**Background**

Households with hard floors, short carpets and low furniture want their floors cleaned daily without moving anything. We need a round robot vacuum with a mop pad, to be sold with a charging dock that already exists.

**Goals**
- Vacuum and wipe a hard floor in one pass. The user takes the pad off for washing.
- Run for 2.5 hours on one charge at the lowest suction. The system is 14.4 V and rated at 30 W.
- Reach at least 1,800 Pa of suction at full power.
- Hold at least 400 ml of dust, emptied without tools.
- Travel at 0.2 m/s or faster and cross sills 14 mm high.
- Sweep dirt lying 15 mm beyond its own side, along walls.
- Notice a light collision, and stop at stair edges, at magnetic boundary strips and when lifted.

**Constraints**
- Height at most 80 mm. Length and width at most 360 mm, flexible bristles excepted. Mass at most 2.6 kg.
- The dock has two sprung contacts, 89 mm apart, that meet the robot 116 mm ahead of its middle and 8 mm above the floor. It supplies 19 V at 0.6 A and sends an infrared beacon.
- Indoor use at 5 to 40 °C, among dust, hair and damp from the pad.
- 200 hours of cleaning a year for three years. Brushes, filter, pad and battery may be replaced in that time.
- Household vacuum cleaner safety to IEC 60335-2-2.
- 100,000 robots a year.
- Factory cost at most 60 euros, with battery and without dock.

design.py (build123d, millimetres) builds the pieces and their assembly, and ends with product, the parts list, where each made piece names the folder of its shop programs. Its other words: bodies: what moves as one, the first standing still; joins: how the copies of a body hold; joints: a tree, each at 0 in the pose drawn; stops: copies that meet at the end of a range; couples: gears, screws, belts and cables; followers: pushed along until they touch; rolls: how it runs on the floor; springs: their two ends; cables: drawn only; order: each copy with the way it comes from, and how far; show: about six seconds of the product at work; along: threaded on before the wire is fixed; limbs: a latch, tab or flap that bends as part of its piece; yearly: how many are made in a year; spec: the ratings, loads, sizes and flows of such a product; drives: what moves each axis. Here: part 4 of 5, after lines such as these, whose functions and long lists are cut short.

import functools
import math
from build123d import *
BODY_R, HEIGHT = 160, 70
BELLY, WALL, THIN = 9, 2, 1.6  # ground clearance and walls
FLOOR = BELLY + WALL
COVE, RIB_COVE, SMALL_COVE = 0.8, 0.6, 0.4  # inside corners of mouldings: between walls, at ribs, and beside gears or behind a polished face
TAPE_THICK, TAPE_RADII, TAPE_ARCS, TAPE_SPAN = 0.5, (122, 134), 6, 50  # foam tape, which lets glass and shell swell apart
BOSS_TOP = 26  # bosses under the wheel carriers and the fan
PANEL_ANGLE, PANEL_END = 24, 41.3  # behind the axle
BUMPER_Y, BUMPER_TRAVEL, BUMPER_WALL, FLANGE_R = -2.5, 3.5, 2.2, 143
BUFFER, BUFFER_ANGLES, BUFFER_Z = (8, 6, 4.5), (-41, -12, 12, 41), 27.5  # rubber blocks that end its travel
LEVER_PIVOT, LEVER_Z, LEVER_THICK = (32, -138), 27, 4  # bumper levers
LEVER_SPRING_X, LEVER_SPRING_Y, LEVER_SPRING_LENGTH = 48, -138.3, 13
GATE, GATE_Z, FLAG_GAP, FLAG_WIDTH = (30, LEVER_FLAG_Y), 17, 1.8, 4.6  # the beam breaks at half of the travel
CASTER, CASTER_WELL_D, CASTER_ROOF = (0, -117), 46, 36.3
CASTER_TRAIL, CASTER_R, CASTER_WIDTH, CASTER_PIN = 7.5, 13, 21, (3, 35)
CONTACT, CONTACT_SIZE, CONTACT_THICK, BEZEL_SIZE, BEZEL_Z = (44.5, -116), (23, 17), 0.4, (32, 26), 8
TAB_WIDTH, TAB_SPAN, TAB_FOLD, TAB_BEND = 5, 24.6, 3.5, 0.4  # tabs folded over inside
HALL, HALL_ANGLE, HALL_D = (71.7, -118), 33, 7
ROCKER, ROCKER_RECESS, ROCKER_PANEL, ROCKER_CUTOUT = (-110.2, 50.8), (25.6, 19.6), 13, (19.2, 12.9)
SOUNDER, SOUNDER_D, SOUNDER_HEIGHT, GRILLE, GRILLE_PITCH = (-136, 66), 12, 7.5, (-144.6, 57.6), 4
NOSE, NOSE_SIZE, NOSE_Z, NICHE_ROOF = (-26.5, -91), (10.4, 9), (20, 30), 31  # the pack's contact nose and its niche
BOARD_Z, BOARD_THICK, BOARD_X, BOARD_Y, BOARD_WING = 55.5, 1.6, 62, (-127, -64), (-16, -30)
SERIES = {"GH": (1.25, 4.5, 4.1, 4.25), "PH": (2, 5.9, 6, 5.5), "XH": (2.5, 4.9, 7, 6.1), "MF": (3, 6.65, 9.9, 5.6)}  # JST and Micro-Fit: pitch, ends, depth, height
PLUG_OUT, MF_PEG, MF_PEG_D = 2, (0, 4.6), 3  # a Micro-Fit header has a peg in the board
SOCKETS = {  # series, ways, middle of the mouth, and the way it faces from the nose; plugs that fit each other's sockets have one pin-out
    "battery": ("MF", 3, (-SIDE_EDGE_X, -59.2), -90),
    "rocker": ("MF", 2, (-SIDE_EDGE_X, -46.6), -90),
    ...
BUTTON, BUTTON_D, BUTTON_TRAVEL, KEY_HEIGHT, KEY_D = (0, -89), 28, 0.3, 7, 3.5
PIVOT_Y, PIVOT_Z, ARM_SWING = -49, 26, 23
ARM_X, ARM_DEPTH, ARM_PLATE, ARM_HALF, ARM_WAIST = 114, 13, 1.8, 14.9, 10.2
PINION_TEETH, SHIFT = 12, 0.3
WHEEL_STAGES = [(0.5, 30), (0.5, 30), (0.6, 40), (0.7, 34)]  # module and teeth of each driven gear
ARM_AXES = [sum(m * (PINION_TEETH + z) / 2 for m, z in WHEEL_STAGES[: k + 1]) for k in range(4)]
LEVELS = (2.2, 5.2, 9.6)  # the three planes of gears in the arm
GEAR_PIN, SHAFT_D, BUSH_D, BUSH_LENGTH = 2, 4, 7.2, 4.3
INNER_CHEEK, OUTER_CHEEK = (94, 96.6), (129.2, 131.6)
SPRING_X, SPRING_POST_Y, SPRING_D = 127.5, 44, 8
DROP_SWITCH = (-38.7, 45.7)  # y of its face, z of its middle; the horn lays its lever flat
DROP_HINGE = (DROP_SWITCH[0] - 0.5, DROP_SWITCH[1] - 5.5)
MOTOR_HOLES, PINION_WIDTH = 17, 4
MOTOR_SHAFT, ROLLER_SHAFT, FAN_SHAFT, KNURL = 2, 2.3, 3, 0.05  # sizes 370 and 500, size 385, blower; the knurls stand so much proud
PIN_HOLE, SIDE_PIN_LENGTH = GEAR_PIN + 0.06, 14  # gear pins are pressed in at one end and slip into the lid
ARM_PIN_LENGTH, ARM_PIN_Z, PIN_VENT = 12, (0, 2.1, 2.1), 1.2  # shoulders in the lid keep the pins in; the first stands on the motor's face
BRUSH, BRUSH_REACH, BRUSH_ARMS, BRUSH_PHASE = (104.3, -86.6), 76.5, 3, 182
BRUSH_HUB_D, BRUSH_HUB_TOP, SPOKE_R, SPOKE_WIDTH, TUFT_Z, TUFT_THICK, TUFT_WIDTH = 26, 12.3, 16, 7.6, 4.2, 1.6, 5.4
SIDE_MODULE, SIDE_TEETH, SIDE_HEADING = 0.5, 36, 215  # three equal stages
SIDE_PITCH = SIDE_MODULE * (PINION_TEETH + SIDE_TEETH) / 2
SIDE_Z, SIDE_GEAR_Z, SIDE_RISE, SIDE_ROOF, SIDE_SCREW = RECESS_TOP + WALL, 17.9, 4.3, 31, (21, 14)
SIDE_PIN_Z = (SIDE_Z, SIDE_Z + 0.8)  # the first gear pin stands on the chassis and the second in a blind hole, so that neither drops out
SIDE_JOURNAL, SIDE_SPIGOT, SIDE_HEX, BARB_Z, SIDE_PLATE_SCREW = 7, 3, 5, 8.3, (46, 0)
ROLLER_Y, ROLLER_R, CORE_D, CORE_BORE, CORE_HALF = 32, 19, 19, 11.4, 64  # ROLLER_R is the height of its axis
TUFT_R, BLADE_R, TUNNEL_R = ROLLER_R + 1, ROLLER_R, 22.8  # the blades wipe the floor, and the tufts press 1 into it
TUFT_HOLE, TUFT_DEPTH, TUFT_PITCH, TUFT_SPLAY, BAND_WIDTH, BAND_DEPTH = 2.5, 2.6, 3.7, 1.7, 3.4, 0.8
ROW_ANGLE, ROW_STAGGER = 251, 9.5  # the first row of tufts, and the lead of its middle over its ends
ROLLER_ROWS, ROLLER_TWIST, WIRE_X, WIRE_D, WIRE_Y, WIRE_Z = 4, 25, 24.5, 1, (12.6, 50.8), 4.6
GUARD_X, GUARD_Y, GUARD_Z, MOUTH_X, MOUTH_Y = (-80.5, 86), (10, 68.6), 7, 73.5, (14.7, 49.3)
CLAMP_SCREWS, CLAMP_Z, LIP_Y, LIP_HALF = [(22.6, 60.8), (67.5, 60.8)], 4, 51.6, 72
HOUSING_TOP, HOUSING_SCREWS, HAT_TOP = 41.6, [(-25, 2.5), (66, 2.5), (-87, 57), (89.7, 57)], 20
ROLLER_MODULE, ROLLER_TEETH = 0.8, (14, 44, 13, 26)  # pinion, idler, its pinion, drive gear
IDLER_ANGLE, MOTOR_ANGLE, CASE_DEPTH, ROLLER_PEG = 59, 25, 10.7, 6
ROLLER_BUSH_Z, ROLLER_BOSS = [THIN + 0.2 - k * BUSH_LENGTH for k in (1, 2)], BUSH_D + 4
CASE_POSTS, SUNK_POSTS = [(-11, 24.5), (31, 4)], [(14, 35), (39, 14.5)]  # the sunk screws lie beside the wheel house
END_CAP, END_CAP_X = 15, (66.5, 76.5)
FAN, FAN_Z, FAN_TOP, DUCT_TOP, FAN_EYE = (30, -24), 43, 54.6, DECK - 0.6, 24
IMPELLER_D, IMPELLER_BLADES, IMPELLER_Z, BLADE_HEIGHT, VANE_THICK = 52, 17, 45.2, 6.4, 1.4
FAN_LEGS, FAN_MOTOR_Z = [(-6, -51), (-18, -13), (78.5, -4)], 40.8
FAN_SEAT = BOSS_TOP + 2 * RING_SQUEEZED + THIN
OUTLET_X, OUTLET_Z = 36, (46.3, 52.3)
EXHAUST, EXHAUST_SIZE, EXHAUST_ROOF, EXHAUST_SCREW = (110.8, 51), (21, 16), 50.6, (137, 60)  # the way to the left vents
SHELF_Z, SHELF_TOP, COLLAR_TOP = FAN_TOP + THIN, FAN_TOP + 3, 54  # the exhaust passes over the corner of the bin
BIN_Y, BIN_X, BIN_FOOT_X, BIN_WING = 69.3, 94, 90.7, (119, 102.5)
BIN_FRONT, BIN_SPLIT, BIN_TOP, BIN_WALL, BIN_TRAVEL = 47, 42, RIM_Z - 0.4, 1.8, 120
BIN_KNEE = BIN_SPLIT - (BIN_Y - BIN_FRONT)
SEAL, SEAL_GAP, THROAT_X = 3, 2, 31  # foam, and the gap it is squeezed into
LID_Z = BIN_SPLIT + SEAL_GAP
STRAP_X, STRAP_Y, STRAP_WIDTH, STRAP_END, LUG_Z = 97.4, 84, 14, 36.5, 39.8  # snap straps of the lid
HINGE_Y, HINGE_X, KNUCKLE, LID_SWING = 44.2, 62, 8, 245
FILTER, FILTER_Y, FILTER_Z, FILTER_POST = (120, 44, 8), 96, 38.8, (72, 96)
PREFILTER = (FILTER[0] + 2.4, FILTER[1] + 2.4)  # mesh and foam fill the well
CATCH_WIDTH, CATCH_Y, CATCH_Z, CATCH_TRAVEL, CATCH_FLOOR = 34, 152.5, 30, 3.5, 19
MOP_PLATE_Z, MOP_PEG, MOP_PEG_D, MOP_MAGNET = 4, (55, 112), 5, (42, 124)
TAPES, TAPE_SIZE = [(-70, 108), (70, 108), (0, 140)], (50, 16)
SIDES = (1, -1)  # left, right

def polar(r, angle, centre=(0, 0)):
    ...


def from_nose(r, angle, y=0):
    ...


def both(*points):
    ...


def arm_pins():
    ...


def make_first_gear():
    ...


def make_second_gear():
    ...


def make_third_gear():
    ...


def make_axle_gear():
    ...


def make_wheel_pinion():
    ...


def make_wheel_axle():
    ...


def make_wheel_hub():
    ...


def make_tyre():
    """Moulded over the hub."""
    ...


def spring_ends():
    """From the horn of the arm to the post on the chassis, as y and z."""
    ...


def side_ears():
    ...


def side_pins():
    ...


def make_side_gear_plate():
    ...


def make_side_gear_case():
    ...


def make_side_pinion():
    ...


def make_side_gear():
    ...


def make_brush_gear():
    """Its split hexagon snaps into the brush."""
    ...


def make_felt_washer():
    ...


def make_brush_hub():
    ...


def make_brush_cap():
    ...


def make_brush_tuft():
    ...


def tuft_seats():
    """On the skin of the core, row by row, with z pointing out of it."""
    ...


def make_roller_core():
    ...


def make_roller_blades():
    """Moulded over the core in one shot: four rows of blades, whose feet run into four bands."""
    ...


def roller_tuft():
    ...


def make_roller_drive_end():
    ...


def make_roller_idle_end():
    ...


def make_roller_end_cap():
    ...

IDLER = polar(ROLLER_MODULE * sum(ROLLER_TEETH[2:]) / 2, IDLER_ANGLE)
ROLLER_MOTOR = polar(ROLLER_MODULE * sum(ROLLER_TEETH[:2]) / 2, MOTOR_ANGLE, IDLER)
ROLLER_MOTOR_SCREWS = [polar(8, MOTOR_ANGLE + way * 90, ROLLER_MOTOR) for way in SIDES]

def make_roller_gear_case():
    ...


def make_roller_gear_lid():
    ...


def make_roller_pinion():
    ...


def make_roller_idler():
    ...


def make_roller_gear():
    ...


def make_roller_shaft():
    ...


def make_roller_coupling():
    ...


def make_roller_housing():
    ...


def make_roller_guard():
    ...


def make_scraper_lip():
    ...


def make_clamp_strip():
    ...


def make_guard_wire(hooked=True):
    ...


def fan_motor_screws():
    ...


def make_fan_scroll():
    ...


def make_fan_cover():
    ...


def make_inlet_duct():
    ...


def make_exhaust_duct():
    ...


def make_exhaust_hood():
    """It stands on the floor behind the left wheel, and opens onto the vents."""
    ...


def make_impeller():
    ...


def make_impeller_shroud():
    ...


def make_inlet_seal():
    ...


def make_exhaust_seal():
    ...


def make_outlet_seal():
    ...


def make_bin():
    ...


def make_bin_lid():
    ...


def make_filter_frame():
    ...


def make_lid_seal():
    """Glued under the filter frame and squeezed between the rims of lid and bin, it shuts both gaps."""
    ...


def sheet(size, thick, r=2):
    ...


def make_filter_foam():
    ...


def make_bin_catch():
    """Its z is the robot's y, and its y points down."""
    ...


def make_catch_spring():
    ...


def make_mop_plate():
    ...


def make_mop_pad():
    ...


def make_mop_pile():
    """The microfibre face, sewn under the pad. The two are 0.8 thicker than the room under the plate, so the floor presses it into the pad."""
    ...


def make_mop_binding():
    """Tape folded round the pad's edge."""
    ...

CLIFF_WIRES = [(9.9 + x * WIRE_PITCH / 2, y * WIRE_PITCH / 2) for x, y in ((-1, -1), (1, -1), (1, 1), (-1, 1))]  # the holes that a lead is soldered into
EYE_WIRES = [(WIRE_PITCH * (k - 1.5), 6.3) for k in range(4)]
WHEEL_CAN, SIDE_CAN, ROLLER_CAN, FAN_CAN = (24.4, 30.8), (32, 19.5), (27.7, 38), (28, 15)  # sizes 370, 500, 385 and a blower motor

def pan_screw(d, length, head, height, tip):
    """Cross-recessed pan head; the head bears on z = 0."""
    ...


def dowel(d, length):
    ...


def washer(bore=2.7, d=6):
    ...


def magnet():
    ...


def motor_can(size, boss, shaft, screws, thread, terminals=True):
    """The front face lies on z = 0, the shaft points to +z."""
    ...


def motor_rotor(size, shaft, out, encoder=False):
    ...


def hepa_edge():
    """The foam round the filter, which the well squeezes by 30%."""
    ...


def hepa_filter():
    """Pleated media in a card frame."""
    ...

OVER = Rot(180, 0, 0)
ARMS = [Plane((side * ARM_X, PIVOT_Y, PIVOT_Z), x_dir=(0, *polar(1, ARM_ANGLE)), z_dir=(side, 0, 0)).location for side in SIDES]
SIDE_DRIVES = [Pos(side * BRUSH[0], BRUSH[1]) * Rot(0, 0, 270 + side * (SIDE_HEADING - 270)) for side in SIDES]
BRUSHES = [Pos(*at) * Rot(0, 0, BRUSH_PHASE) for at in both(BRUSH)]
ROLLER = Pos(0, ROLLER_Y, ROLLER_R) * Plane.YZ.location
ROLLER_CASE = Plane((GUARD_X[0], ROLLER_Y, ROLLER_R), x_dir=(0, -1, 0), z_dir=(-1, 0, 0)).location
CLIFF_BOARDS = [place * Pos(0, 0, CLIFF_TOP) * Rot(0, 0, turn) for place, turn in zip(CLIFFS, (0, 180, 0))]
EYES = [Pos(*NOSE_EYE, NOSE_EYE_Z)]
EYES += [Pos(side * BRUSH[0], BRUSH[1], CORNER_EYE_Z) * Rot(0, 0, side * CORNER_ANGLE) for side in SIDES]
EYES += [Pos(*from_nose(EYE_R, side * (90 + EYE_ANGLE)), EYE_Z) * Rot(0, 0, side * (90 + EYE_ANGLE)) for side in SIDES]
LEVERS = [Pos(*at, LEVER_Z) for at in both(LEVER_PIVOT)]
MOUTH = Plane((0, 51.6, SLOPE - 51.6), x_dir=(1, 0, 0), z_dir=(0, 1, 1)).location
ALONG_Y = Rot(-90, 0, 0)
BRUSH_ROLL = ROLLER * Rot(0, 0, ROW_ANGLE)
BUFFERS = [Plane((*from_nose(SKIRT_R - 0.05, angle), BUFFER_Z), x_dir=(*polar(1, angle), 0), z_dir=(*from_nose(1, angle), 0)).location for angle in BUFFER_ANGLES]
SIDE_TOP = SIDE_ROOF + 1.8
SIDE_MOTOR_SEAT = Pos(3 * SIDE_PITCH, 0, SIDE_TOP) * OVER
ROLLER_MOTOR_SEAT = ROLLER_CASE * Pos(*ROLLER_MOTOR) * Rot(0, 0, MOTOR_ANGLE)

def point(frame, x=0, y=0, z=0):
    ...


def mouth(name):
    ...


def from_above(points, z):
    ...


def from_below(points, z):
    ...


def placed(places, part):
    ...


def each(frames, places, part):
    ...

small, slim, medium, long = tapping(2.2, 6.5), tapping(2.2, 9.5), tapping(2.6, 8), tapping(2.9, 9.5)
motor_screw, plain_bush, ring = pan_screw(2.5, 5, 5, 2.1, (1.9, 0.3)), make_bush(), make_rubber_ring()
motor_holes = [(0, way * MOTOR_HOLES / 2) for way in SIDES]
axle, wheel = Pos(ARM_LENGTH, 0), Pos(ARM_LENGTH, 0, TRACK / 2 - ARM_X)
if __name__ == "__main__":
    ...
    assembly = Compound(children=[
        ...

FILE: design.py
        *each(ARMS, from_above(motor_holes, ARM_PLATE), motor_screw),  # Wheel motor screw
        *each(ARMS, [Pos(0, 0, LEVELS[0] - 0.2)], make_wheel_pinion()),  # Wheel pinion
        *each(ARMS, [Pos(*at, z) for at, z in zip(arm_pins(), ARM_PIN_Z)], dowel(GEAR_PIN, ARM_PIN_LENGTH)),  # Arm pin
        *each(ARMS, [Pos(ARM_AXES[0], 0)], make_first_gear()),  # First gear
        *each(ARMS, [Pos(ARM_AXES[1], 0)], make_second_gear()),  # Second gear
        *each(ARMS, [Pos(ARM_AXES[2], 0)], make_third_gear()),  # Third gear
        *each(ARMS, [axle], make_axle_gear()),  # Axle gear
        *each(ARMS, [axle], make_wheel_axle()),  # Wheel axle
        *each(ARMS, [axle * Pos(0, 0, z) for z in (LEVELS[1] - 0.2 - BUSH_LENGTH, ARM_DEPTH - 0.1)], plain_bush),  # Axle bush
        *each(ARMS, [wheel], make_wheel_hub()),  # Wheel hub
        *each(ARMS, [wheel], make_tyre()),  # Tyre
        *placed(SIDE_DRIVES, make_side_gear_plate()),  # Side gear plate
        *placed(SIDE_DRIVES, make_side_gear_case()),  # Side gear case
        *each(SIDE_DRIVES, from_below([SIDE_PLATE_SCREW], SIDE_Z), small),  # Side plate screw
        *each(SIDE_DRIVES, from_above(side_ears(), SIDE_Z + THIN + WALL), medium),  # Side case screw
        *each(SIDE_DRIVES, [SIDE_MOTOR_SEAT], motor_can(SIDE_CAN, (6.4, 1.7), MOTOR_SHAFT, motor_holes, 2.5)),  # Side motor
        *each(SIDE_DRIVES, [SIDE_MOTOR_SEAT], motor_rotor(SIDE_CAN, MOTOR_SHAFT, 7)),  # Side rotor
        *each(SIDE_DRIVES, [SIDE_MOTOR_SEAT * place for place in from_above(motor_holes, SIDE_TOP - SIDE_ROOF)], motor_screw),  # Side motor screw
        *each(SIDE_DRIVES, [Pos(3 * SIDE_PITCH, 0, SIDE_GEAR_Z + 2 * SIDE_RISE - 0.4)], make_side_pinion()),  # Side pinion
        *each(SIDE_DRIVES, [Pos(*at, z) for at, z in zip(side_pins(), SIDE_PIN_Z)], dowel(GEAR_PIN, SIDE_PIN_LENGTH)),  # Side pin
        *each(SIDE_DRIVES, [Pos(*at, SIDE_GEAR_Z + k * SIDE_RISE) for k, at in enumerate(side_pins())], make_side_gear()),  # Side gear
        *placed([BRUSHES[0], BRUSHES[1] * Rot(0, 0, 120)], make_brush_gear()),  # Brush gear
        *each(BRUSHES, [Pos(0, 0, BRUSH_HUB_TOP)], make_felt_washer()),  # Felt washer
        *placed(BRUSHES, make_brush_hub()),  # Brush hub
        *placed(BRUSHES, make_brush_cap()),  # Brush cap
        *each(BRUSHES, [Rot(0, 0, 360 * k / BRUSH_ARMS) for k in range(BRUSH_ARMS)], make_brush_tuft()),  # Brush tuft
        Location() * make_roller_housing(),  # Roller housing-1
        *placed(from_above(HOUSING_SCREWS, HAT_TOP), medium),  # Housing screw
        MOUTH * make_inlet_seal(),  # Inlet seal-1
        ROLLER_CASE * make_roller_gear_case(),  # Roller gear case-1
        ROLLER_CASE * make_roller_gear_lid(),  # Roller gear lid-1
        *each([ROLLER_CASE], from_above(CASE_POSTS[:1], CASE_DEPTH + THIN) + from_above(SUNK_POSTS, CASE_DEPTH + THIN - 1.9), small),  # Roller lid screw
        *each([ROLLER_CASE], from_below(CASE_POSTS, -2.15), small),  # Roller case screw
        ROLLER_MOTOR_SEAT * motor_can(ROLLER_CAN, (10, 1.5), ROLLER_SHAFT, [(0, 8), (0, -8)], 2.5),  # Roller motor-1
        ROLLER_MOTOR_SEAT * motor_rotor(ROLLER_CAN, ROLLER_SHAFT, 10.4),  # Roller rotor-1
        *each([ROLLER_CASE], from_above(ROLLER_MOTOR_SCREWS, THIN), motor_screw),  # Roller motor screw
        ROLLER_CASE * Pos(*ROLLER_MOTOR, 6.4) * make_roller_pinion(),  # Roller pinion-1
        ROLLER_CASE * Pos(*IDLER, 0.1) * dowel(3, 12),  # Idler pin-1
        ROLLER_CASE * Pos(*IDLER) * make_roller_idler(),  # Roller idler-1
        ROLLER_CASE * make_roller_gear(),  # Roller gear-1
        ROLLER_CASE * make_roller_shaft(),  # Roller shaft-1
        *each([ROLLER_CASE], [Pos(0, 0, z) for z in ROLLER_BUSH_Z], plain_bush),  # Roller bush
        ROLLER_CASE * make_roller_coupling(),  # Roller coupling-1
        BRUSH_ROLL * make_roller_core(),  # Roller core-1
        BRUSH_ROLL * make_roller_blades(),  # Roller blades-1
        *each([BRUSH_ROLL], tuft_seats(), roller_tuft()),  # Roller tuft
        ROLLER * Pos(0, 0, -CORE_HALF) * OVER * make_roller_drive_end(),  # Roller drive end-1
        ROLLER * Pos(0, 0, CORE_HALF) * make_roller_idle_end(),  # Roller idle end-1
        ROLLER * Pos(0, 0, CORE_HALF - 7) * dowel(SHAFT_D, 16),  # Roller pin-1
        ROLLER * Pos(0, 0, END_CAP_X[0]) * make_roller_end_cap(),  # Roller end cap-1
        ROLLER * Pos(0, 0, END_CAP_X[0] + 0.2) * plain_bush,  # End cap bush-1
        Location() * make_roller_guard(),  # Roller guard-1
        Location() * make_scraper_lip(),  # Scraper lip-1
        Location() * make_clamp_strip(),  # Clamp strip-1
        *placed(from_below(both(*CLAMP_SCREWS), GUARD_Z - 1.2), small),  # Clamp screw
        *placed(from_above(both((WIRE_X, WIRE_Y[0])), WIRE_Z), make_guard_wire()),  # Guard wire
        Location() * make_fan_scroll(),  # Fan scroll-1

        Location() * make_fan_cover(),  # Fan cover-1
        Location() * make_inlet_duct(),  # Inlet duct-1
        Location() * make_exhaust_duct(),  # Exhaust duct-1
        Pos(*EXHAUST, SHELF_Z - SEAL) * make_exhaust_seal(),  # Exhaust seal-1
        Location() * make_exhaust_hood(),  # Exhaust hood-1
        Pos(*EXHAUST_SCREW, EXHAUST_ROOF) * small,  # Exhaust screw-1
        Pos(*FAN, FAN_MOTOR_Z) * motor_can(FAN_CAN, (8, 1.6), FAN_SHAFT, [polar(8, 120 * k) for k in range(3)], 2, terminals=False),  # Fan motor-1
        Pos(*FAN, FAN_MOTOR_Z) * motor_rotor(FAN_CAN, FAN_SHAFT, 11),  # Fan rotor-1
        *placed(from_above(fan_motor_screws(), FAN_MOTOR_Z + THIN), pan_screw(2, 4, 4, 1.6, (1.5, 0.24))),  # Fan motor screw
        Pos(*FAN, IMPELLER_Z) * make_impeller(),  # Impeller-1
        Pos(*FAN, IMPELLER_Z + 1.2 + BLADE_HEIGHT) * make_impeller_shroud(),  # Impeller shroud-1
        *placed(from_above(FAN_LEGS, BOSS_TOP) + from_below(FAN_LEGS, FAN_SEAT), ring),  # Fan damper
        *placed(from_above(FAN_LEGS, FAN_SEAT), washer(3.2, 7)),  # Fan washer
        *placed(from_above(FAN_LEGS, FAN_SEAT + 0.5), small),  # Fan screw
        Pos(0, BIN_FRONT - SEAL_GAP, sum(OUTLET_Z) / 2) * ALONG_Y * make_outlet_seal(),  # Outlet seal-1
        Location() * make_bin(),  # Bin-1
        Location() * make_bin_lid(),  # Bin lid-1
        *placed([Pos(side * HINGE_X - 10, HINGE_Y, BIN_SPLIT) * Plane.YZ.location for side in SIDES], dowel(GEAR_PIN, 20)),  # Hinge pin
        Location() * make_filter_frame(),  # Filter frame-1
        Pos(0, FILTER_Y, FILTER_Z) * sheet([size - 2 * COVE for size in PREFILTER], 0.3, 3.2 - COVE),  # Filter mesh-1
        Pos(0, FILTER_Y, FILTER_Z + 0.3) * make_filter_foam(),  # Filter foam-1
        Pos(0, FILTER_Y, FILTER_Z + 3.3) * hepa_filter(),  # HEPA filter-1
        Pos(0, FILTER_Y, FILTER_Z + 3.3) * hepa_edge(),  # HEPA edge-1
        Pos(0, 0, LID_Z - SEAL) * make_lid_seal(),  # Lid seal-1
        *placed(from_above(both(FILTER_POST), LID_Z + THIN), ring),  # Frame grommet
        *placed(from_above(both(MOP_MAGNET), BELLY), magnet()),  # Bin magnet
        *placed(from_above(both(MOP_MAGNET), BELLY - 3), magnet()),  # Mop magnet
        ALONG_Y * make_bin_catch(),  # Bin catch-1
        Pos(0, CATCH_Y, CATCH_FLOOR) * make_catch_spring(),  # Catch spring-1
        Pos(0, CATCH_Y, CATCH_FLOOR - BIN_WALL) * OVER * washer(),  # Catch washer-1
        Pos(0, CATCH_Y, CATCH_FLOOR - BIN_WALL - 0.5) * OVER * small,  # Catch screw-1
        Location() * make_mop_plate(),  # Mop plate-1
        *placed(from_above(TAPES, MOP_PLATE_Z - 0.4), sheet(TAPE_SIZE, 0.4)),  # Hook tape
        *placed(from_above(TAPES, MOP_PLATE_Z - 0.8), sheet(TAPE_SIZE, 0.4)),  # Loop tape
        Location() * make_mop_pad(),  # Mop pad-1
        Location() * make_mop_pile(),  # Mop pile-1
        Location() * make_mop_binding(),  # Mop binding-1
    ])


# Wiring

BEND = 4.5  # radius of a wire's bends, in diameters
PAIR, THREE, FOUR = "red black", "red white black", "green yellow black red"
UP, DOWN, BACK, LEFT, RIGHT = (0, 0, 1), (0, 0, -1), (0, 1, 0), (1, 0, 0), (-1, 0, 0)
ROUTES = {  # corners between a plug and its part; a route without a hand is mirrored for the right side
    "battery": [(-85, -66, 57), (-76, -82, 53.4), (-44, -83, 53.4), (-26.5, -91.5, 53.6)],
    "rocker": [(-78, -32, 60), (-87, 30, 60.5), (-104, 46, 54)],
    "wheel": [(73, -62, 50), (66, -52, 34)],
    "drop switch": [(81, -68, 61), (113, -41, 56)],
    "fan": [(-12, -25, 44)],
    "roller": [(-32, -11, 50)],
    "sounder": [(-64, -8, 63), (-75, 36, 63), (-104, 56, 63), (-130, 63, 52)],
    "brush": [],
    "left dock": [(44, -134, 49), (49, -118, 38)],
    "right dock": [(20, -133, 50), (10, -122, 50), (-40, -122, 50), (-53, -117, 40)],
    "nose eye": [(-7, -134, 59), (0, -130, 53.5)],
    "eye": [(74, -108, 63), (92, -88, 55)],
    "left rear eye": [(71, -50, 61), (128, -70, 61), (137, -50, 57), (137, 20, 56), (135, 68, 56), (117, 79, 50)],
    "right rear eye": [(-70, -10, 62), (-78, 30, 62), (-99, 50, 59), (-101, 73, 59), (-109, 80, 46)],
    "nose cliff": [(16, -144, 50), (13, -147, 38)],
    "left cliff": [(68, -58, 59), (100, -68, 56), (127, -73, 48)],
    "right cliff": [(-50, -137, 54), (-88, -112, 58), (-122, -85, 58), (-129, -71, 42)],
    "gate": [(37, -144, 53), (31, -126, 43)],
    "boundary": [(53, -133, 41), (60, -126, 21)],
}


def wire(d, colour, path, body):
    """One wire through the corners of its path, each rounded."""
    ways = [(b - a).normalized() for a, b in zip(path, path[1:])]
    through = [("frame", path[0], ways[0])]
    for corner, coming, going in zip(path[1:], ways, ways[1:]):
        run = BEND * d * math.tan(math.radians(coming.get_angle(going)) / 2)
        through += [("frame", corner - coming * run, coming), ("frame", corner + going * run, going)]
    through += [(body, path[-1], ways[-1])]
    return {"d": d, "finish": f"{colour} rubber", "through": [[on, list(at), list(heading)] for on, at, heading in through]}


def loom(name, colours, d, corners, ends, way, first_pin=0, body="frame"):
    """Wires from the pins of a plug, bundled round the corners, to their ends, which they leave along way."""
    series, ways = SOCKETS[name][:2]
    pitch, height, straight = SERIES[series][0], SERIES[series][3] / 2, BEND * d + 2
    spread = 0.55 * d / math.sin(math.pi / len(ends)) if len(ends) > 1 else 0
    spine = [Vector(*at) for at in (point(mouth(name), 0, -PLUG_OUT - straight, height), *corners, ends[0])]
    sections = [Plane(at, x_dir=(after - before).cross(Vector(1, 2, 9)), z_dir=after - before) for before, at, after in zip(spine, spine[1:], spine[2:])]
    wires = []
    for k, (colour, end) in enumerate(zip(colours.split(), ends)):
        start = [Vector(*point(mouth(name), pitch * (first_pin + k - (ways - 1) / 2), -PLUG_OUT - run, height)) for run in (0, straight)]
        middle = [section.from_local_coords((*polar(spread, 360 * k / len(ends)), 0)) for section in sections]
        wires.append(wire(d, colour, [*start, *middle, Vector(*end) + Vector(*way).normalized() * straight, Vector(*end)], body))
    return wires


def in_a_row(count, pitch, frame, x=0, y=0, z=0):
    return [point(frame, x, y + pitch * (k - (count - 1) / 2), z) for k in range(count)]


def motor_tabs(seat, size):
    return in_a_row(2, size[0] - 7, seat, z=-size[1] - 2.8)


def wiring():
    across = Rot(0, 0, 90)
    eye_holes = [[point(place, *at, BOARD_THICK) for at in EYE_WIRES] for place in EYES]
    cliff_holes = [[point(place, *at, BOARD_THICK) for at in CLIFF_WIRES] for place in CLIFF_BOARDS]
    wires = [
        *loom("battery", THREE, 1.5, ROUTES["battery"], in_a_row(3, 1.7, Pos(*NOSE, NICHE_ROOF + 5.8)), UP),
        *loom("rocker", "red red", 1.5, ROUTES["rocker"], in_a_row(2, 7, Pos(*ROCKER, ROCKER_PANEL + 17) * across), UP),
        *loom("fan", "red black blue yellow", 1.1, ROUTES["fan"], in_a_row(4, 1.2, Pos(*FAN, FAN_MOTOR_Z - FAN_CAN[1] + 3), -FAN_CAN[0] / 2), RIGHT),
        *loom("roller", PAIR, 1.3, ROUTES["roller"], motor_tabs(ROLLER_MOTOR_SEAT, ROLLER_CAN), LEFT),
        *loom("sounder", PAIR, 0.8, ROUTES["sounder"], in_a_row(2, 6.5, Pos(*SOUNDER, FLOOR + SOUNDER_HEIGHT)), UP),
        *loom("nose eye", FOUR, 0.8, ROUTES["nose eye"], eye_holes[0], UP),
        *loom("nose cliff", FOUR, 0.8, ROUTES["nose cliff"], cliff_holes[0], UP),
    ]
    for k, (hand, side) in enumerate(zip(("left", "right"), SIDES)):
        flip = lambda at: (side * at[0], *at[1:])
        route = lambda name: ROUTES.get(f"{hand} {name}") or [flip(at) for at in ROUTES[name]]
        encoder_pins = in_a_row(6, 1.5, ARMS[k], 8.4, 0, -WHEEL_CAN[1] - 7.3)
        switch_tabs = [(side * (OUTER_CHEEK[0] - 2.95), DROP_SWITCH[0] + 8.5, DROP_SWITCH[1] - drop) for drop in (0, 5.08)]
        pad_tab = flip((CONTACT[0] + TAB_SPAN / 2 - 2, CONTACT[1], FLOOR + CONTACT_THICK))
        wires += [
            *loom(f"{hand} wheel", "red white blue green yellow black", 1, route("wheel"), encoder_pins, flip(RIGHT), body=f"{hand} arm"),
            *loom(f"{hand} wheel", "white black", 0.8, route("drop switch"), switch_tabs, flip((-1, 0, 1)), 6),
            *loom(f"{hand} brush", PAIR, 1, route("brush"), motor_tabs(SIDE_DRIVES[k] * SIDE_MOTOR_SEAT, SIDE_CAN), UP),
            *loom("dock", PAIR.split()[k], 1.1, route("dock"), [pad_tab], UP, 2 * k),
            *loom(f"{hand} eye", FOUR, 0.8, route("eye"), eye_holes[1 + k], UP),
            *loom(f"{hand} rear eye", FOUR, 0.8, route("rear eye"), eye_holes[3 + k], UP),
            *loom(f"{hand} cliff", FOUR, 0.8, route("cliff"), cliff_holes[1 + k], UP),
            *loom(f"{hand} gate", THREE, 0.8, route("gate"), in_a_row(3, 1.3, Pos(*flip((GATE[0], GATE[1] + 4.6, GATE_Z + 9.4))) * across), UP),
            *loom(f"{hand} boundary", THREE, 0.8, route("boundary"), in_a_row(3, 1, Pos(*flip((HALL[0] - 1.5, HALL[1], BELLY + 3.6)))), flip((-1, -0.3, 0.2))),
        ]
    return wires


# Rails
#   BAT 14.4 V (16.8 V full), 2.1 A in use, 2.9 A with every drive at its rating, 5.8 A with all at their peak: the pack, by its 8 A blade connector,
#   lead (plus, thermistor, minus; 20 AWG) and 8.5 A Micro-Fit plug, then the 6.3 A time-lag fuse.
#   VM: BAT after the rocker (20 AWG, Micro-Fit), which so cuts every drive.
#   DOCK 19 V 0.6 A: the two pads, by the outer ways of the only three-way PH plug, into a BQ24650 step-down charger that feeds VM with 0.59 A up to 16.8 V and watches the thermistor.
#   It runs from the dock alone, and so also wakes a pack that has cut off.
#   3.3 V, 0.55 A: AP63203 from VM, for the STM32, the radio, the sensors and the sounder (by the only two-way GH plug).
# Drives
#   Wheel motors, 1.1 A stalled: one DRV8870 each, limited to 0.6 A to spare the gears, by a six-wire loom (2 A PH plug) that also carries the encoder's 3.3 V, A and B.
#   Side motors, 0.4 A stalled (2 A PH plug), and roller motor, 2.4 A stalled (3 A XH plug): one AO3400 each with diode and shunt, by red and black wires.
#   The two side drives and their leads are alike; the right one's socket has its poles reversed, so that both brushes sweep inward.
#   Fan, 1.4 A: its own driver, by four wires (VM, ground, PWM, speed).
# Inputs of the STM32
#   Drop switches, which stop all motors: two wires in each wheel's plug. Start and pause key: on the board.
#   Three cliff boards and five rim boards: four wires each, one of them a switched line for the emitter. The cliff emitters are pulsed,
#   and only the difference between lit and dark counts as floor, so that daylight reads as a drop.
#   Two bumper gates and two boundary sensors: three wires each.
# A bead of hot melt relieves each soldered end, and ties bundle the looms; neither is drawn
cables = wiring()


# Product

GREY, DARK, BLACK, SMOKE, WHITE, PALE = "#4b4c4f plastic", "#2e2f31 plastic", "#151517 plastic", "#434244 plastic", "#e8e6df plastic", "#b9c4c2 plastic"
HANDS = ((1, "left", "Left"), (2, "right", "Right"))


def made(material, finish, *names, **more):
    return {name: {"folder": name.lower().replace(" ", "_"), "material": material, "finish": finish, **more} for name in names}


def bought(what, *names, **more):
    return {name: {"bought": what, **more} for name in names}


def motor(what, can, rotor, grams, holes_at, d=2.5, pitch=0.45):
    threads = [{"male": False, "d": d, "pitch": pitch, "from": [*at, 0], "to": [*at, -4]} for at in holes_at]
    return {**bought(what, can, finish="zinc steel", material="steel", grams=grams, threads=threads), **bought(what, rotor, finish="steel", material="steel")}


def copies(name, count, group=1):
    """The group-th run of count copies."""
    return [f"{name}-{(group - 1) * count + k + 1}" for k in range(count)]


def put(names, way=None, travel=30, **more):
    return {"put": [names] if isinstance(names, str) else names, **({"from": list(way), "travel": travel} if way else {}), **more}


def group(name, *steps):
    return {"group": name, "steps": list(steps)}


def hinge(name, on, at, axis, **more):
    return {"name": name, "type": "hinge", "on": on, "moves": name, "at": list(at), "axis": list(axis), **more}


def slide(name, on, at, axis, travel, **more):
    return {"name": name, "type": "slide", "on": on, "moves": name, "at": list(at), "axis": list(axis), "range": [0, travel], **more}


def mesh(follows, drive, teeth, driven_teeth, between):
    return {"follows": follows, "drive": drive, "ratio": -driven_teeth / teeth, "between": between}


TWO_HOLES = [(0, way * MOTOR_HOLES / 2) for way in SIDES]
WHEEL_MOTOR = "370 brushed DC motor 12 V 2.5 W 4700 rpm with knurled shaft and two-channel Hall encoder"
MAKES = {"GH": "JST GH 1 A", "PH": "JST PH 2 A", "XH": "JST XH 3 A", "MF": "Molex Micro-Fit 3.0 8.5 A"}
KINDS = [f"{series}{ways}" for series, ways, _, _ in SOCKETS.values()]
SOCKET_COPIES, PLUG_COPIES = ([f"{kind} {part}-{KINDS[: k + 1].count(kind)}" for k, kind in enumerate(KINDS)] for part in ("socket", "plug"))
pieces = {
    **{f"{kind} {part}": {"bought": f"{MAKES[kind[:2]]} {kind[2]}-way {what}", "finish": WHITE, "material": "PA6"} for kind in KINDS for part, what in (("socket", "side-entry header"), ("plug", "crimp plug"))},
    **made("ABS", GREY, "Chassis", "Battery hatch", "Left wheel cover", "Right wheel cover", "Sensor cover", "Left bumper strip", "Right bumper strip", "Roller guard", "Clamp strip", "Top shell", "Side panel", "Bumper"),
    **made("ABS", DARK, "Gear arm", "Left arm lid", "Right arm lid", "Wheel hub", "Left wheel carrier", "Right wheel carrier", "Side gear case", "Mop plate", "Bin catch", "Roller core", "Roller drive end", "Roller idle end"),
    **made("ABS", BLACK, "Roller housing", "Roller gear case", "Roller gear lid", "Exhaust hood", "Cliff housing", "Rim hood"),
    **made("ABS", PALE, "Filter frame"),
    **made("PC", BLACK, "Fan scroll", "Fan cover", "Exhaust duct"),  # the scroll bears the fan motor's heat; cover and ducts are welded to it
    **made("PC", PALE, "Inlet duct"),
    **made("PC-ABS", PALE, "Impeller", "Impeller shroud"),  # the hub sits on the motor's warm shaft
    **made("PC", BLACK, "Bumper window", "Side window"),
    **made("PC", DARK, "Cliff window"),
    **made("ABS", SMOKE, "Bin", "Bin lid"),
    **made("PC", "#a9abad plastic", "Button"),
    **made("acetal (POM)", WHITE, "First gear", "Third gear", "Side gear", "Roller idler"),
    **made("acetal (POM)", BLACK, "Left bumper lever", "Right bumper lever"),  # carbon black, so that their flags stop infrared
    **made("acetal (POM)", GREY, "Caster cup", "Roller coupling", "Side gear plate"),
    **made("PA6", WHITE, "Wheel pinion", "Second gear", "Axle gear", "Brush gear", "Roller gear"),
    **made("PA6", BLACK, "Caster roller"),
    **made("PA6", DARK, "Brush hub"),
    **made("PA6", "#57585b plastic", "Brush cap"),
    **made("TPE", "#323335 rubber", "Tyre"),
    **made("TPE", "#3a3b3d rubber", "Roller blades"),
    **made("rubber NBR", "#3a3b3d rubber", "Roller end cap", "Scraper lip"),
    **made("rubber", "black rubber", "Fan damper", "Frame grommet", folder="rubber_ring"),
    **made("rubber", "black rubber", "Bumper buffer"),
    **made("foam", "black foam", "Inlet seal", "Outlet seal", "Exhaust seal", "Lid seal", "Filter foam", "Battery pad", "Glass tape"),
    **made("felt", "grey felt", "Felt washer"),
    **made("fabric", "#a3adc2 fabric", "Mop pad", "Mop pile"),
    **made("steel DC01", "nickel", "Charging pad", set=True),
    **made("stainless steel 304", "stainless steel", "Guard wire", set=True),
    **made("cold-heading steel C10C", "zinc steel", "Wheel axle", "Roller shaft", "Caster stem"),
    **made("spring steel", "steel", "Wheel spring", "Bumper spring", "Catch spring"),
    **made("sintered bronze", "bronze", "Axle bush", "Roller bush", "End cap bush", folder="bush"),
    **made("brass C360", "brass", "Side pinion"),
    **made("sintered bronze", "bronze", "Roller pinion"),
    **made("FR4", "green", "Main board", "Cliff board", "Rim board"),
    **bought("toughened glass disc 270 x 2, printed on its back", "Top plate", finish="#2b2c30 paint", material="glass", grams=283),
    **bought("lithium-ion pack 14.4 V 2900 mAh, 4 x 18650, with protection board, thermistor and blade receptacle", "Battery", finish="blue plastic", grams=210),
    **bought("3-way blade battery connector 30 V 8 A with leads", "Battery connector", finish="black plastic", grams=1.5),
    **motor(WHEEL_MOTOR, "Wheel motor", "Wheel rotor", 54, TWO_HOLES),
    **motor("500 brushed DC motor 12 V 0.8 W 4900 rpm with knurled shaft", "Side motor", "Side rotor", 45, TWO_HOLES),
    **motor("385 brushed DC motor 14.4 V 7 W 6300 rpm with knurled shaft", "Roller motor", "Roller rotor", 72, [(0, 8), (0, -8)]),
    **motor("brushless blower motor 14.4 V 20 W 20000 rpm with knurled shaft, ball bearings and built-in driver", "Fan motor", "Fan rotor", 48, [polar(8, 120 * k) for k in range(3)], 2, 0.4),
    **bought(WHEEL_MOTOR, "Wheel encoder", finish="green plastic", grams=2),
    **bought("D2F microswitch with hinge lever 30 V 0.1 A", "Drop switch", finish="black plastic", grams=0.5),
    **bought("D2F microswitch with hinge lever 30 V 0.1 A", "Drop switch lever", finish="steel", material="steel", grams=0.1),
    **bought("slotted photo-interrupter 3.3 V with lug and leads", "Bumper gate", finish="black plastic", grams=1),
    **bought("Hall sensor 3.3 V, potted, with leads", "Boundary sensor", finish="black plastic", grams=0.3),
    **bought("magnetic sounder 12 mm 3.3 V with leads", "Sounder", finish="black plastic", grams=2),
    **bought("KCD1 rocker switch 250 V 6 A", "Rocker switch", finish="#8f8d88 plastic", material="PA6", grams=3),
    **bought("KCD1 rocker switch 250 V 6 A", "Rocker", finish="#c0392e plastic", grams=1),
    **bought("clear splash cap for KCD1 rockers", "Rocker cap", finish="clear", material="silicone", grams=1),
    **bought("tactile switch 6 x 6 x 7, 12 V 50 mA", "Key switch", "Key plunger", finish="black plastic", grams=0.2),
    **bought("nylon bristle bundle 6 x 71 with fused root", "Brush tuft", finish="#505052 plastic", material="PA6", grams=0.5, flexible=True),
    **bought(f"nylon bristles, one stapled tuft {TUFT_HOLE} x {TUFT_R - CORE_D / 2 + TUFT_DEPTH:.0f}", "Roller tuft", finish="black plastic", material="PA6", grams=0.05, flexible=True),
    **bought("pleated HEPA filter 120 x 44 x 8 with foam edge", "HEPA filter", finish="white", material="card", grams=9),
    **bought("pleated HEPA filter 120 x 44 x 8 with foam edge", "HEPA edge", finish="black foam", material="foam", grams=0.3),
    **bought("polyester filter mesh, cut to size", "Filter mesh", finish="white fabric", material="fabric", grams=0.5),
    **bought("hook-and-loop tape 16 x 50", "Hook tape", "Loop tape", finish="black fabric", material="fabric", grams=0.3),  # the two halves part by hand
    **bought("polyester binding tape 10 mm", "Mop binding", finish="#8590ab fabric", material="fabric", grams=2),
    **bought("TAPPING 2.2x6.5", "Board screw", "Connector screw", "Exhaust screw", "Side plate screw", "Strip screw", "Lever screw", "Gate screw", "Arm screw", "Roller lid screw", "Roller case screw", "Clamp screw", "Catch screw", "Fan screw", finish="blackened steel"),
    **bought("TAPPING 2.6x8", "Panel screw", "Carrier screw", "Side case screw", "Housing screw", finish="blackened steel"),
    **bought("TAPPING 2.2x9.5", "Hatch screw", "Cover screw", finish="blackened steel"),
    **bought("TAPPING 2x10", "Switch screw"),
    **bought("TAPPING 2.2x6", "Cliff screw"),
    **bought("TAPPING 2.2x8", "Rim board screw"),
    **bought("TAPPING 2.9x9.5", "Shell screw", "Rear screw", finish="blackened steel"),
    **bought("ISO7045 M2.5x5", "Wheel motor screw", "Side motor screw", "Roller motor screw"),  # these and the next have a locking patch
    **bought("ISO7045 M2x4", "Fan motor screw"),
    **bought("ISO7089 M2.5", "Lever washer", "Catch washer"),
    **bought("ISO7089 M3", "Fan washer"),
    **bought("MAGNET 6x3", "Bin magnet", "Mop magnet"),
    **bought("DIN6799 3.2", "Caster clip"),
    **bought("ISO2338 2x12", "Arm pin"),
    **bought("ISO2338 2x14", "Side pin"),
    **bought("knurled hinge pin 2 x 20", "Hinge pin", finish="steel", material="steel"),
    **bought("ISO2338 3x12", "Idler pin"),
    **bought("knurled axle pin 3 x 35", "Caster pin", finish="steel", material="steel"),
    **bought("ISO2338 4x16", "Roller pin"),
}

TUFTS, TAPE_COPIES, BUFFER_COPIES = copies("Roller tuft", len(tuft_seats())), copies("Glass tape", TAPE_ARCS), copies("Bumper buffer", len(BUFFERS))
bodies = {
    "frame": ["Chassis-1"],
    "bumper": ["Bumper-1", "Bumper window-1", "Left bumper strip-1", "Right bumper strip-1", *copies("Strip screw", 8)],
    "caster swivel": ["Caster cup-1", "Caster stem-1", "Caster clip-1", "Caster pin-1"],
    "caster roller": ["Caster roller-1"],
    "roller": ["Roller core-1", "Roller drive end-1", "Roller idle end-1", "Roller pin-1", "Roller gear-1", "Roller shaft-1", "Roller coupling-1", "Roller blades-1", *TUFTS],
    "roller idler": ["Roller idler-1"],
    "roller rotor": ["Roller rotor-1", "Roller pinion-1"],
    "fan": ["Fan rotor-1", "Impeller-1", "Impeller shroud-1"],
    "bin": ["Bin-1", *copies("Hinge pin", 2), "Catch spring-1", *copies("Bin magnet", 2), *copies("Mop magnet", 2), "Mop plate-1", *copies("Hook tape", 3), *copies("Loop tape", 3), "Mop pad-1", "Mop pile-1", "Mop binding-1"],
    "bin lid": ["Bin lid-1", "Filter frame-1", "Filter mesh-1", "Filter foam-1", "HEPA filter-1", "HEPA edge-1", "Lid seal-1", *copies("Frame grommet", 2)],
    "bin catch": ["Bin catch-1", "Catch washer-1", "Catch screw-1"],
    "button": ["Button-1", "Key plunger-1"],
    "rocker": ["Rocker-1"],
}
X = (1, 0, 0)
UNLATCHED, STRAP_BEND = {"bin catch": CATCH_TRAVEL}, 5
joints = [
    slide("bumper", "frame", (0, -BODY_R, 40), BACK, BUMPER_TRAVEL),  # hit on one side, it also yaws by 0.7 degrees and works that side's lever alone
    hinge("caster swivel", "frame", (*CASTER, CASTER_ROOF), UP),
    hinge("caster roller", "caster swivel", (0, CASTER[1] + CASTER_TRAIL, CASTER_R), X),
    hinge("roller", "frame", point(ROLLER), X),
    hinge("roller idler", "frame", point(ROLLER_CASE, *IDLER, 5), X),
    hinge("roller rotor", "frame", point(ROLLER_CASE, *ROLLER_MOTOR), X),
    hinge("fan", "frame", (*FAN, IMPELLER_Z), UP),
    slide("bin", "frame", (0, BIN_Y, BIN_KNEE), BACK, BIN_TRAVEL, comes_out=True, after=UNLATCHED, holds_by=["Bin catch-1", "Top shell-1"]),
    slide("bin catch", "bin", (0, CATCH_Y, CATCH_Z), DOWN, CATCH_TRAVEL),
    hinge("bin lid", "bin", (0, HINGE_Y, BIN_SPLIT), X, range=[0, LID_SWING], after={**UNLATCHED, "bin": 260, "left strap": STRAP_BEND, "right strap": STRAP_BEND}, lifted=True, holds_by=["Bin lid-1", "Bin-1"]),  # opened with the bin out and in the hand
    slide("button", "frame", (*BUTTON, HEIGHT), DOWN, BUTTON_TRAVEL, holds_by=["Key plunger-1", "Key switch-1"]),
    hinge("rocker", "frame", (*ROCKER, ROCKER_PANEL), BACK, range=[0, 15], holds_by=["Rocker-1", "Rocker switch-1"]),
]
stops = [
    {"joint": "bumper", "at": 0, "between": ["Bumper-1", "Top shell-1"]},
    {"joint": "bumper", "at": BUMPER_TRAVEL, "between": ["Bumper-1", "Bumper buffer-2"]},
    {"joint": "bin", "at": 0, "between": ["Bin-1", "Chassis-1"]},
    {"joint": "bin catch", "at": 0, "between": ["Catch washer-1", "Bin-1"]},
    {"joint": "bin catch", "at": CATCH_TRAVEL, "between": ["Bin catch-1", "Bin-1"]},
    {"joint": "bin lid", "at": 0, "between": ["Lid seal-1", "Bin-1"]},
    {"joint": "bin lid", "at": LID_SWING, "between": ["Bin lid-1", "Bin-1"]},
    *({"joint": "button", "at": at, "between": ["Key plunger-1", "Key switch-1"]} for at in (0, BUTTON_TRAVEL)),
]
couples = [
    mesh("roller idler", "roller", ROLLER_TEETH[2], ROLLER_TEETH[3], ["Roller idler-1", "Roller gear-1"]),
    mesh("roller rotor", "roller idler", ROLLER_TEETH[0], ROLLER_TEETH[1], ["Roller pinion-1", "Roller idler-1"]),
]
drives = [
    {"joint": "roller", "by": ["Roller motor-1", "Roller rotor-1"], "rated": 0.055, "peak": 0.22, "speed": 6000},
    {"joint": "fan", "by": ["Fan motor-1", "Fan rotor-1"], "rated": 0.0075, "peak": 0.02, "speed": 120000},  # 54 m/s at the rim: 2000 Pa
]
springs = [{"copy": "Catch spring-1", "from": ["bin", [0, CATCH_Y, CATCH_FLOOR]], "to": ["bin catch", [0, CATCH_Y, CATCH_Z]]}]
joins = [
    *([name, other, "glue"] for name in TAPE_COPIES for other in ("Top shell-1", "Top plate-1")), *([name, "Chassis-1", "glue"] for name in BUFFER_COPIES),
    ["Button-1", "Key plunger-1", "press"], ["Bumper window-1", "Bumper-1", "glue"], ["Sounder-1", "Chassis-1", "glue"],
    ["Rocker switch-1", "Chassis-1", "snap"], ["Rocker cap-1", "Rocker switch-1", "press"], ["Key switch-1", "Main board-1", "solder"],
    *([name, "Chassis-1", "glue"] for name in copies("Cliff housing", 3)),
    *([name, f"Cliff housing-{n}", "glue"] for n in (1, 2, 3) for name in copies("Cliff window", 2, n)),
    *([name, "Main board-1", "solder"] for name in SOCKET_COPIES),
    *([*pair, "press"] for pair in zip(PLUG_COPIES, SOCKET_COPIES)),  # plugs hold by a friction lock or a latch and pull out by hand
    ["Caster stem-1", "Caster cup-1", "press"], ["Caster pin-1", "Caster cup-1", "press"],
    ["Inlet seal-1", "Roller housing-1", "glue"], ["Outlet seal-1", "Fan scroll-1", "glue"], ["Exhaust seal-1", "Fan cover-1", "glue"],
    *([name, "Roller gear case-1", "press"] for name in (*copies("Roller bush", 2), "Idler pin-1")), ["Roller pinion-1", "Roller rotor-1", "press"],
    ["Roller gear-1", "Roller shaft-1", "press"], ["Roller coupling-1", "Roller shaft-1", "press"], ["Roller drive end-1", "Roller core-1", "glue"], ["Roller idle end-1", "Roller core-1", "glue"],
    ["Roller pin-1", "Roller idle end-1", "press"], ["End cap bush-1", "Roller end cap-1", "press"],
    ["Roller blades-1", "Roller core-1", "overmould"], *([name, "Roller core-1", "press"] for name in TUFTS),
    ["Roller guard-1", "Roller housing-1", "snap"],
    *([name, "Roller guard-1", "stake"] for name in copies("Guard wire", 2)),  # their ends are bent over, not peened
    *([name, "Chassis-1", "stake"] for name in copies("Charging pad", 2)),  # their tabs are folded over, not peened
    ["Fan cover-1", "Fan scroll-1", "weld"], ["Inlet duct-1", "Fan cover-1", "weld"], ["Exhaust duct-1", "Fan cover-1", "weld"], ["Impeller-1", "Fan rotor-1", "press"], ["Impeller shroud-1", "Impeller-1", "weld"],  # ultrasonic welds
    *([name, "Bin-1", "press"] for name in copies("Hinge pin", 2)), ["Lid seal-1", "Filter frame-1", "glue"], ["Battery pad-1", "Chassis-1", "glue"],
    *([name, "Mop plate-1", "glue"] for name in copies("Hook tape", 3)), *([name, "Mop pad-1", "sew"] for name in (*copies("Loop tape", 3), "Mop pile-1", "Mop binding-1")),
]
followers, limbs, wheel_steps, side_steps, brush_steps, lever_steps, panel_steps = [], [], [], [], [], [], []

for (n, hand, Hand), side, arm, drive, lever in zip(HANDS, SIDES, ARMS, SIDE_DRIVES, LEVERS):
    own = lambda name, count=0: copies(name, count, n) if count else f"{name}-{n}"
    out, inward = (side, 0, 0), (-side, 0, 0)
    lid, cover, carrier, lever_copy = (f"{Hand} {name}-1" for name in ("arm lid", "wheel cover", "wheel carrier", "bumper lever"))
    train = [f"{hand} wheel rotor", *(f"{hand} wheel gear {k}" for k in (1, 2, 3)), f"{hand} wheel"]
    train_gears = [own(name) for name in ("Wheel pinion", "First gear", "Second gear", "Third gear", "Axle gear")]
    side_train = [f"{hand} brush", f"{hand} brush gear 2", f"{hand} brush gear 1", f"{hand} brush rotor"]
    side_gears = [own("Brush gear"), *own("Side gear", 2), own("Side pinion")]
    bushes = own("Axle bush", 2)
    bodies[f"{hand} arm"] = [own("Gear arm"), lid, own("Wheel motor"), own("Wheel encoder"), *own("Arm screw", 4), *own("Wheel motor screw", 2), *own("Arm pin", 3), *bushes]
    bodies[f"{hand} lever"] = [lever_copy]
    bodies |= {body: [name] for body, name in zip(train + side_train, train_gears + side_gears)}
    bodies[train[0]] += [own("Wheel rotor")]
    bodies[train[-1]] += [own("Wheel axle"), own("Wheel hub"), own("Tyre")]
    bodies[side_train[0]] += [own("Brush hub"), own("Brush cap"), *own("Brush tuft", BRUSH_ARMS)]
    bodies[side_train[-1]] += [own("Side rotor")]
    joints += [hinge(f"{hand} arm", "frame", point(arm), (-1, 0, 0), range=[0, ARM_SWING], lifted=True, holds_by="load")]  # the robot's weight holds the wheel in against its spring
    joints += [hinge(body, f"{hand} arm", point(arm, x, 0, 5), X) for body, x in zip(train, (0, *ARM_AXES))]
    joints += [hinge(body, "frame", point(drive, k * SIDE_PITCH, 0, SIDE_GEAR_Z), (0, 0, -side)) for k, body in enumerate(side_train)]
    joints += [hinge(f"{hand} lever", "frame", point(lever), (0, 0, side), range=[0, 10])]
    followers += [{"joint": f"{hand} lever", "between": [lever_copy, "Bumper-1"], "toward": -1}]
    stops += [{"joint": f"{hand} arm", "at": 0, "between": [own("Gear arm"), carrier]}, {"joint": f"{hand} arm", "at": ARM_SWING, "between": [own("Gear arm"), cover]}]
    couples += [mesh(train[k], train[k + 1], PINION_TEETH, WHEEL_STAGES[k][1], train_gears[k : k + 2]) for k in (3, 2, 1, 0)]
    couples += [mesh(side_train[k + 1], side_train[k], PINION_TEETH, SIDE_TEETH, [side_gears[k + 1], side_gears[k]]) for k in range(3)]
    drives += [{"joint": train[-1], "by": [own("Wheel motor"), own("Wheel rotor")], "rated": 0.2, "peak": 0.4, "speed": 480}]  # the driver limits the peak
    drives += [{"joint": side_train[0], "by": [own("Side motor"), own("Side rotor")], "rated": 0.03, "peak": 0.12, "speed": 1080}]
    springs += [{"copy": own("Wheel spring"), "from": [f"{hand} arm", [side * SPRING_X, *spring_ends()[0]]], "to": ["frame", [side * SPRING_X, *spring_ends()[1]]]}]
    seats = [[side * LEVER_SPRING_X, LEVER_SPRING_Y + k * LEVER_SPRING_LENGTH, LEVER_Z + LEVER_THICK / 2] for k in (0, 1)]
    springs += [{"copy": own("Bumper spring"), "from": [f"{hand} lever", seats[0]], "to": ["frame", seats[1]]}]
    bodies[f"{hand} drop lever"] = [own("Drop switch lever")]
    joints += [hinge(f"{hand} drop lever", "frame", (side * (OUTER_CHEEK[0] - 2.7), *DROP_HINGE), RIGHT, range=[0, 22])]
    followers += [{"joint": f"{hand} drop lever", "between": [own("Drop switch lever"), lid], "toward": -1}]
    joins += [[a, b, "press"] for a, b in (
        (own("Wheel pinion"), own("Wheel rotor")), (own("Axle gear"), own("Wheel axle")), (own("Wheel hub"), own("Wheel axle")),
        (bushes[0], own("Gear arm")), (bushes[1], lid), (own("Side pinion"), own("Side rotor")),
        *((pin, own("Gear arm")) for pin in own("Arm pin", 3)), *((pin, own("Side gear plate")) for pin in own("Side pin", 2)),
    )]
    joins += [[own("Tyre"), own("Wheel hub"), "overmould"]]
    joins += [[own("Brush hub"), own("Brush gear"), "snap"], [own("Brush cap"), own("Brush hub"), "weld"], [own("Sensor cover"), "Chassis-1", "glue"]]
    joins += [[own("Side window"), own("Side panel"), "glue"], [own("Boundary sensor"), own("Sensor cover"), "glue"], *([tuft, own("Brush hub"), "glue"] for tuft in own("Brush tuft", BRUSH_ARMS))]
    joins += [[own("Frame grommet"), "Filter frame-1", "glue"], [own("Frame grommet"), "Bin lid-1", "press"]]
    joins += [[own("Bin magnet"), "Bin-1", "glue"], [own("Mop magnet"), "Mop plate-1", "glue"], [own("Mop magnet"), own("Bin magnet"), "magnet"]]
    x0, x1 = sorted((side * (STRAP_X - 0.6), side * (STRAP_X + 2)))
    strap = [[x0, STRAP_Y - STRAP_WIDTH / 2 - 0.5, STRAP_END - 0.5], [x1, STRAP_Y + STRAP_WIDTH / 2 + 0.5, BIN_TOP - 2.5]]
    limbs += [{"name": f"{hand} strap", "of": "Bin lid-1", "box": strap, "at": [side * (STRAP_X + 0.6), STRAP_Y, BIN_TOP - 2.5], "axis": [0, -side, 0], "range": [0, STRAP_BEND]}]
    wheel_steps += [
        group(f"{hand} carrier", put(carrier), put([own("Drop switch"), own("Drop switch lever")], UP, 20), put(own("Switch screw", 2), inward, 12)),
        put(f"@{hand} carrier", UP, 60), put(own("Carrier screw", 4), UP, 45),
        group(f"{hand} axle", put(own("Wheel axle")), put(own("Axle gear"), inward)),
        group(f"{hand} arm lid", put(lid), put(bushes[1], inward)),
        group(f"{hand} wheel", put(own("Wheel hub")), put(own("Tyre"), in_place="poured")),
        group(
            f"{hand} wheel module", put(own("Gear arm")), put([bushes[0], *own("Arm pin", 3)], out), put(own("First gear"), out),
            put([own("Wheel motor"), own("Wheel rotor"), own("Wheel encoder")], inward, 45), put(own("Wheel motor screw", 2), out), put(own("Wheel pinion"), out),
            put(own("Second gear"), out), put(f"@{hand} axle", out, 40), put(own("Third gear"), out), put(f"@{hand} arm lid", out), put(own("Arm screw", 4), out), put(f"@{hand} wheel", inward),
        ),
        put(f"@{hand} wheel module", DOWN, 80, turn={"at": point(arm), "axis": [-1, 0, 0], "angle": ARM_SWING / 2}),
        put(cover, DOWN), put(own("Cover screw", 4), DOWN),
    ]
    side_steps += [
        group(f"{hand} side case", put(own("Side gear case")), put([own("Side motor"), own("Side rotor")], UP), put(own("Side motor screw", 2), DOWN), put(own("Side pinion"), DOWN)),
        group(f"{hand} side drive", put(own("Side gear plate")), put(own("Side pin", 2), UP), *(put(name, UP) for name in side_gears[:3]), put(f"@{hand} side case", UP), put(own("Side plate screw"), DOWN)),
        put(f"@{hand} side drive", UP, 60), put(own("Side case screw", 2), UP, 45),
        group(f"{hand} boundary sensor", put(own("Sensor cover")), put(own("Boundary sensor"), UP)), put(f"@{hand} boundary sensor", DOWN),
    ]
    lever_steps += [put(own("Bumper gate"), UP, 50), put(own("Gate screw"), UP, 50), group(f"{hand} lever", put(lever_copy), put(own("Bumper spring"), BACK)), put(f"@{hand} lever", UP, 40), put(own("Lever washer"), UP), put(own("Lever screw"), UP)]
    panel_steps += [group(f"{hand} panel", put(own("Side panel")), put(own("Side window"), (*polar(1, 90 - side * (90 - PANEL_ANGLE)), 0))), put(f"@{hand} panel", (*polar(1, 90 - side * (90 - PANEL_ANGLE)), 0)), put(own("Panel screw"), UP)]
    brush_steps += [group(f"{hand} brush", put(own("Brush hub")), put(own("Brush tuft", BRUSH_ARMS), DOWN), put(own("Brush cap"), DOWN)), put(own("Felt washer"), DOWN), put(f"@{hand} brush", DOWN)]

tuft_steps = [put(name, (0, *polar(1, ROW_ANGLE + 360 * k / ROLLER_ROWS)), 15) for k in range(ROLLER_ROWS) for name in copies("Roller tuft", len(TUFTS) // ROLLER_ROWS, k + 1)]
order = [
    put("Chassis-1"), put(copies("Charging pad", 2), DOWN),
    *(group(f"cliff sensor {n}", put(f"Cliff housing-{n}"), put(copies("Cliff window", 2, n), DOWN)) for n in (1, 2, 3)), *(put(f"@cliff sensor {n}", UP, 40) for n in (1, 2, 3)),
    put(copies("Cliff board", 3), UP), put(copies("Cliff screw", 3), UP),
    *(put(name, (*from_nose(1, angle), 0), 10) for name, angle in zip(BUFFER_COPIES, BUFFER_ANGLES)),
    put(["Rocker switch-1", "Rocker-1"], DOWN), put("Rocker cap-1", DOWN), put("Sounder-1", UP, 50),
    put("Battery pad-1", DOWN, 45), put("Battery connector-1", UP), put("Connector screw-1", UP),
    group("caster", put("Caster cup-1"), put("Caster stem-1", UP), put("Caster roller-1", DOWN), put("Caster pin-1", LEFT, 40)),
    put("@caster", DOWN, 50), put("Caster clip-1", RIGHT, 8),
    *side_steps,
    group("roller shaft", put("Roller shaft-1"), put("Roller gear-1", LEFT)),
